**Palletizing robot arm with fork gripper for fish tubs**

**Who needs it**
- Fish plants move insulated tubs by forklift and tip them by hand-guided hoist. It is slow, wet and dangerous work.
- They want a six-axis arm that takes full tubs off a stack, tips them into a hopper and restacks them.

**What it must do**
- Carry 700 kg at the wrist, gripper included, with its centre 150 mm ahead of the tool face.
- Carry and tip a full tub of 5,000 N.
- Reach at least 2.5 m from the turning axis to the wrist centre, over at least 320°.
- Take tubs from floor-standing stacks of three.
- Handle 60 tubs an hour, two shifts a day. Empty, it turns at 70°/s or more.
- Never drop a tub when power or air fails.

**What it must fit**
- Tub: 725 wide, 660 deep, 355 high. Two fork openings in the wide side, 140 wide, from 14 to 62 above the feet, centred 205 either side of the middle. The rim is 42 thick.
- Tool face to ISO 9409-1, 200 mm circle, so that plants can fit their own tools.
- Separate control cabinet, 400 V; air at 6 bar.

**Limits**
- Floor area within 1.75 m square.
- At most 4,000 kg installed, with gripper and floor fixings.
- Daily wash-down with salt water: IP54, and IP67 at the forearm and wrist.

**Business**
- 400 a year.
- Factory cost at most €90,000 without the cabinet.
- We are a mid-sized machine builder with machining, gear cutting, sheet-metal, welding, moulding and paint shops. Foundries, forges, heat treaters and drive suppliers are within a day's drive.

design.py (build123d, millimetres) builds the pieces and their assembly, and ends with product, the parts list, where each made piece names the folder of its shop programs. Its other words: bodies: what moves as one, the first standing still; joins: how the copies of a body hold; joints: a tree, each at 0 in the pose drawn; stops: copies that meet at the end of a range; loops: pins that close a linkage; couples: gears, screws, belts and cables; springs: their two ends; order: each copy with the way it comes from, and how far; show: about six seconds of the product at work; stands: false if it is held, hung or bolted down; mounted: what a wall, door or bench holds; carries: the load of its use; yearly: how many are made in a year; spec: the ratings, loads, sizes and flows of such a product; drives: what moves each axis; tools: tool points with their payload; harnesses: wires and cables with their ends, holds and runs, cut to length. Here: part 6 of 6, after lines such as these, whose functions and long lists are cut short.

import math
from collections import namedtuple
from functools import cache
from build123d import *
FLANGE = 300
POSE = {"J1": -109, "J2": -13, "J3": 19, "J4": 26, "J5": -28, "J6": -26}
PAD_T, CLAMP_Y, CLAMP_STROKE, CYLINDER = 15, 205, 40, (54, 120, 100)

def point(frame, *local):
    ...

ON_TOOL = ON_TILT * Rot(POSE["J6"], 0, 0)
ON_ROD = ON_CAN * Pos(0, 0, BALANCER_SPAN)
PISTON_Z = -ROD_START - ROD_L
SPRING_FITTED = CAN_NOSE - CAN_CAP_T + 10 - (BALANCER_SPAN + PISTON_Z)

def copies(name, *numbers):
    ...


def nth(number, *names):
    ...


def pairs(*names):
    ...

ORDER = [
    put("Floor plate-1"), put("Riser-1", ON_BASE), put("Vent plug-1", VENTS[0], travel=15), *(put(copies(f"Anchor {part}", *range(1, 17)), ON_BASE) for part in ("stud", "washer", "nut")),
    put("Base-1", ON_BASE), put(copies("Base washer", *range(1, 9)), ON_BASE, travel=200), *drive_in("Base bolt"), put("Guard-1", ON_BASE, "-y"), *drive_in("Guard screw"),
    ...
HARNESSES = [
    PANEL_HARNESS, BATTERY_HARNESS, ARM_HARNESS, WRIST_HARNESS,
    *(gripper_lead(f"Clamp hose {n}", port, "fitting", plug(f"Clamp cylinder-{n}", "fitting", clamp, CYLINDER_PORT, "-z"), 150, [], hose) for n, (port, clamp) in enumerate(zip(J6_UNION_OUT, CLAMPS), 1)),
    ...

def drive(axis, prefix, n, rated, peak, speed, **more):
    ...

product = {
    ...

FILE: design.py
    "springs": [{"copy": "Balancer spring-1", "from": ["balancer rod", point(ON_ROD, 0, 0, PISTON_Z)], "to": ["balancer can", point(ON_ROD, 0, 0, PISTON_Z + SPRING_FITTED)]}],
    # Stall and peak torque of the motor, times the ratio, times 0.85 (0.8 with a gear stage ahead of the reducer), and no more than the reducer allows.
    # The shoulder motors would give 18,600 N m. The weights balance the bare upper arm to within 350 N m.
    # The 700 kg include the gripper, and their centre lies within 495 of the wrist centre (3,400 N m on J4 and J5): J3 then holds 12,600 N m, and J2 17,300, of which its balancer takes 7,400.
    # The forks carry 701 out, so the heaviest tub is 5,000 N: with the gripper it asks 11,600 N m of J3, and 3,950 of J4 or J5. Top speeds are those of the empty arm.
    "drives": [drive("J1", "Main", 1, 8800, 22000, 80), drive("J2", "Shoulder", 1, 13600, 22500, 80), drive("J3", "Shoulder", 2, 13600, 22500, 80),
               drive("J4", "Wrist", 1, 4200, 8000, 100), drive("J5", "Wrist", 2, 4200, 8000, 100, **{"with": "J4"}), drive("J6", "Wrist", 3, 1725, 4000, 160, **{"with": "J5"}),  # J6 turns with J4 too
               *({"joint": name, "by": nth(n, "Clamp cylinder", "Clamp slide"), "rated": 350, "peak": 400, "speed": 100, "brake": False} for n, name in enumerate(("left clamp", "right clamp"), 1))],
    "tools": [{"on": "Tool flange-1", "at": point(ON_TOOL, FLANGE, 0, 0), "payload_kg": 700}],
    "harnesses": HARNESSES,
    "order": ORDER,
    "show": [{"move": {"J1": 60, "J2": 10, "J3": -14, "J4": -POSE["J4"], "J5": 18, "J6": -POSE["J6"]}, "seconds": 1.2},
             {"move": {"J1": 110, "J2": 32, "J3": -8, "J5": 12}, "seconds": 1},
             {"move": {"J4": 30, "J6": 110}, "seconds": 1},
             {"move": {"J4": -POSE["J4"], "J6": -POSE["J6"]}, "seconds": 1},
             {"move": {"J1": 40, "J2": 48, "J3": 18, "J5": -14}, "seconds": 1.4},
             {"move": {"left clamp": CLAMP_STROKE, "right clamp": CLAMP_STROKE}, "seconds": 0.5},
             {"move": {"left clamp": 0, "right clamp": 0}, "seconds": 0.5},
             {"move": {axis: 0 for axis in POSE}, "seconds": 1.2}],
    "carries": [{"on": pairs("Fork"), "newtons": 5000}],
    "stands": False,
    "mounted": ["Floor plate-1", *copies("Anchor stud", *range(1, 17))],
    "spec": {"grams": 3_600_000, "volts": 400, "ip": 54},
}
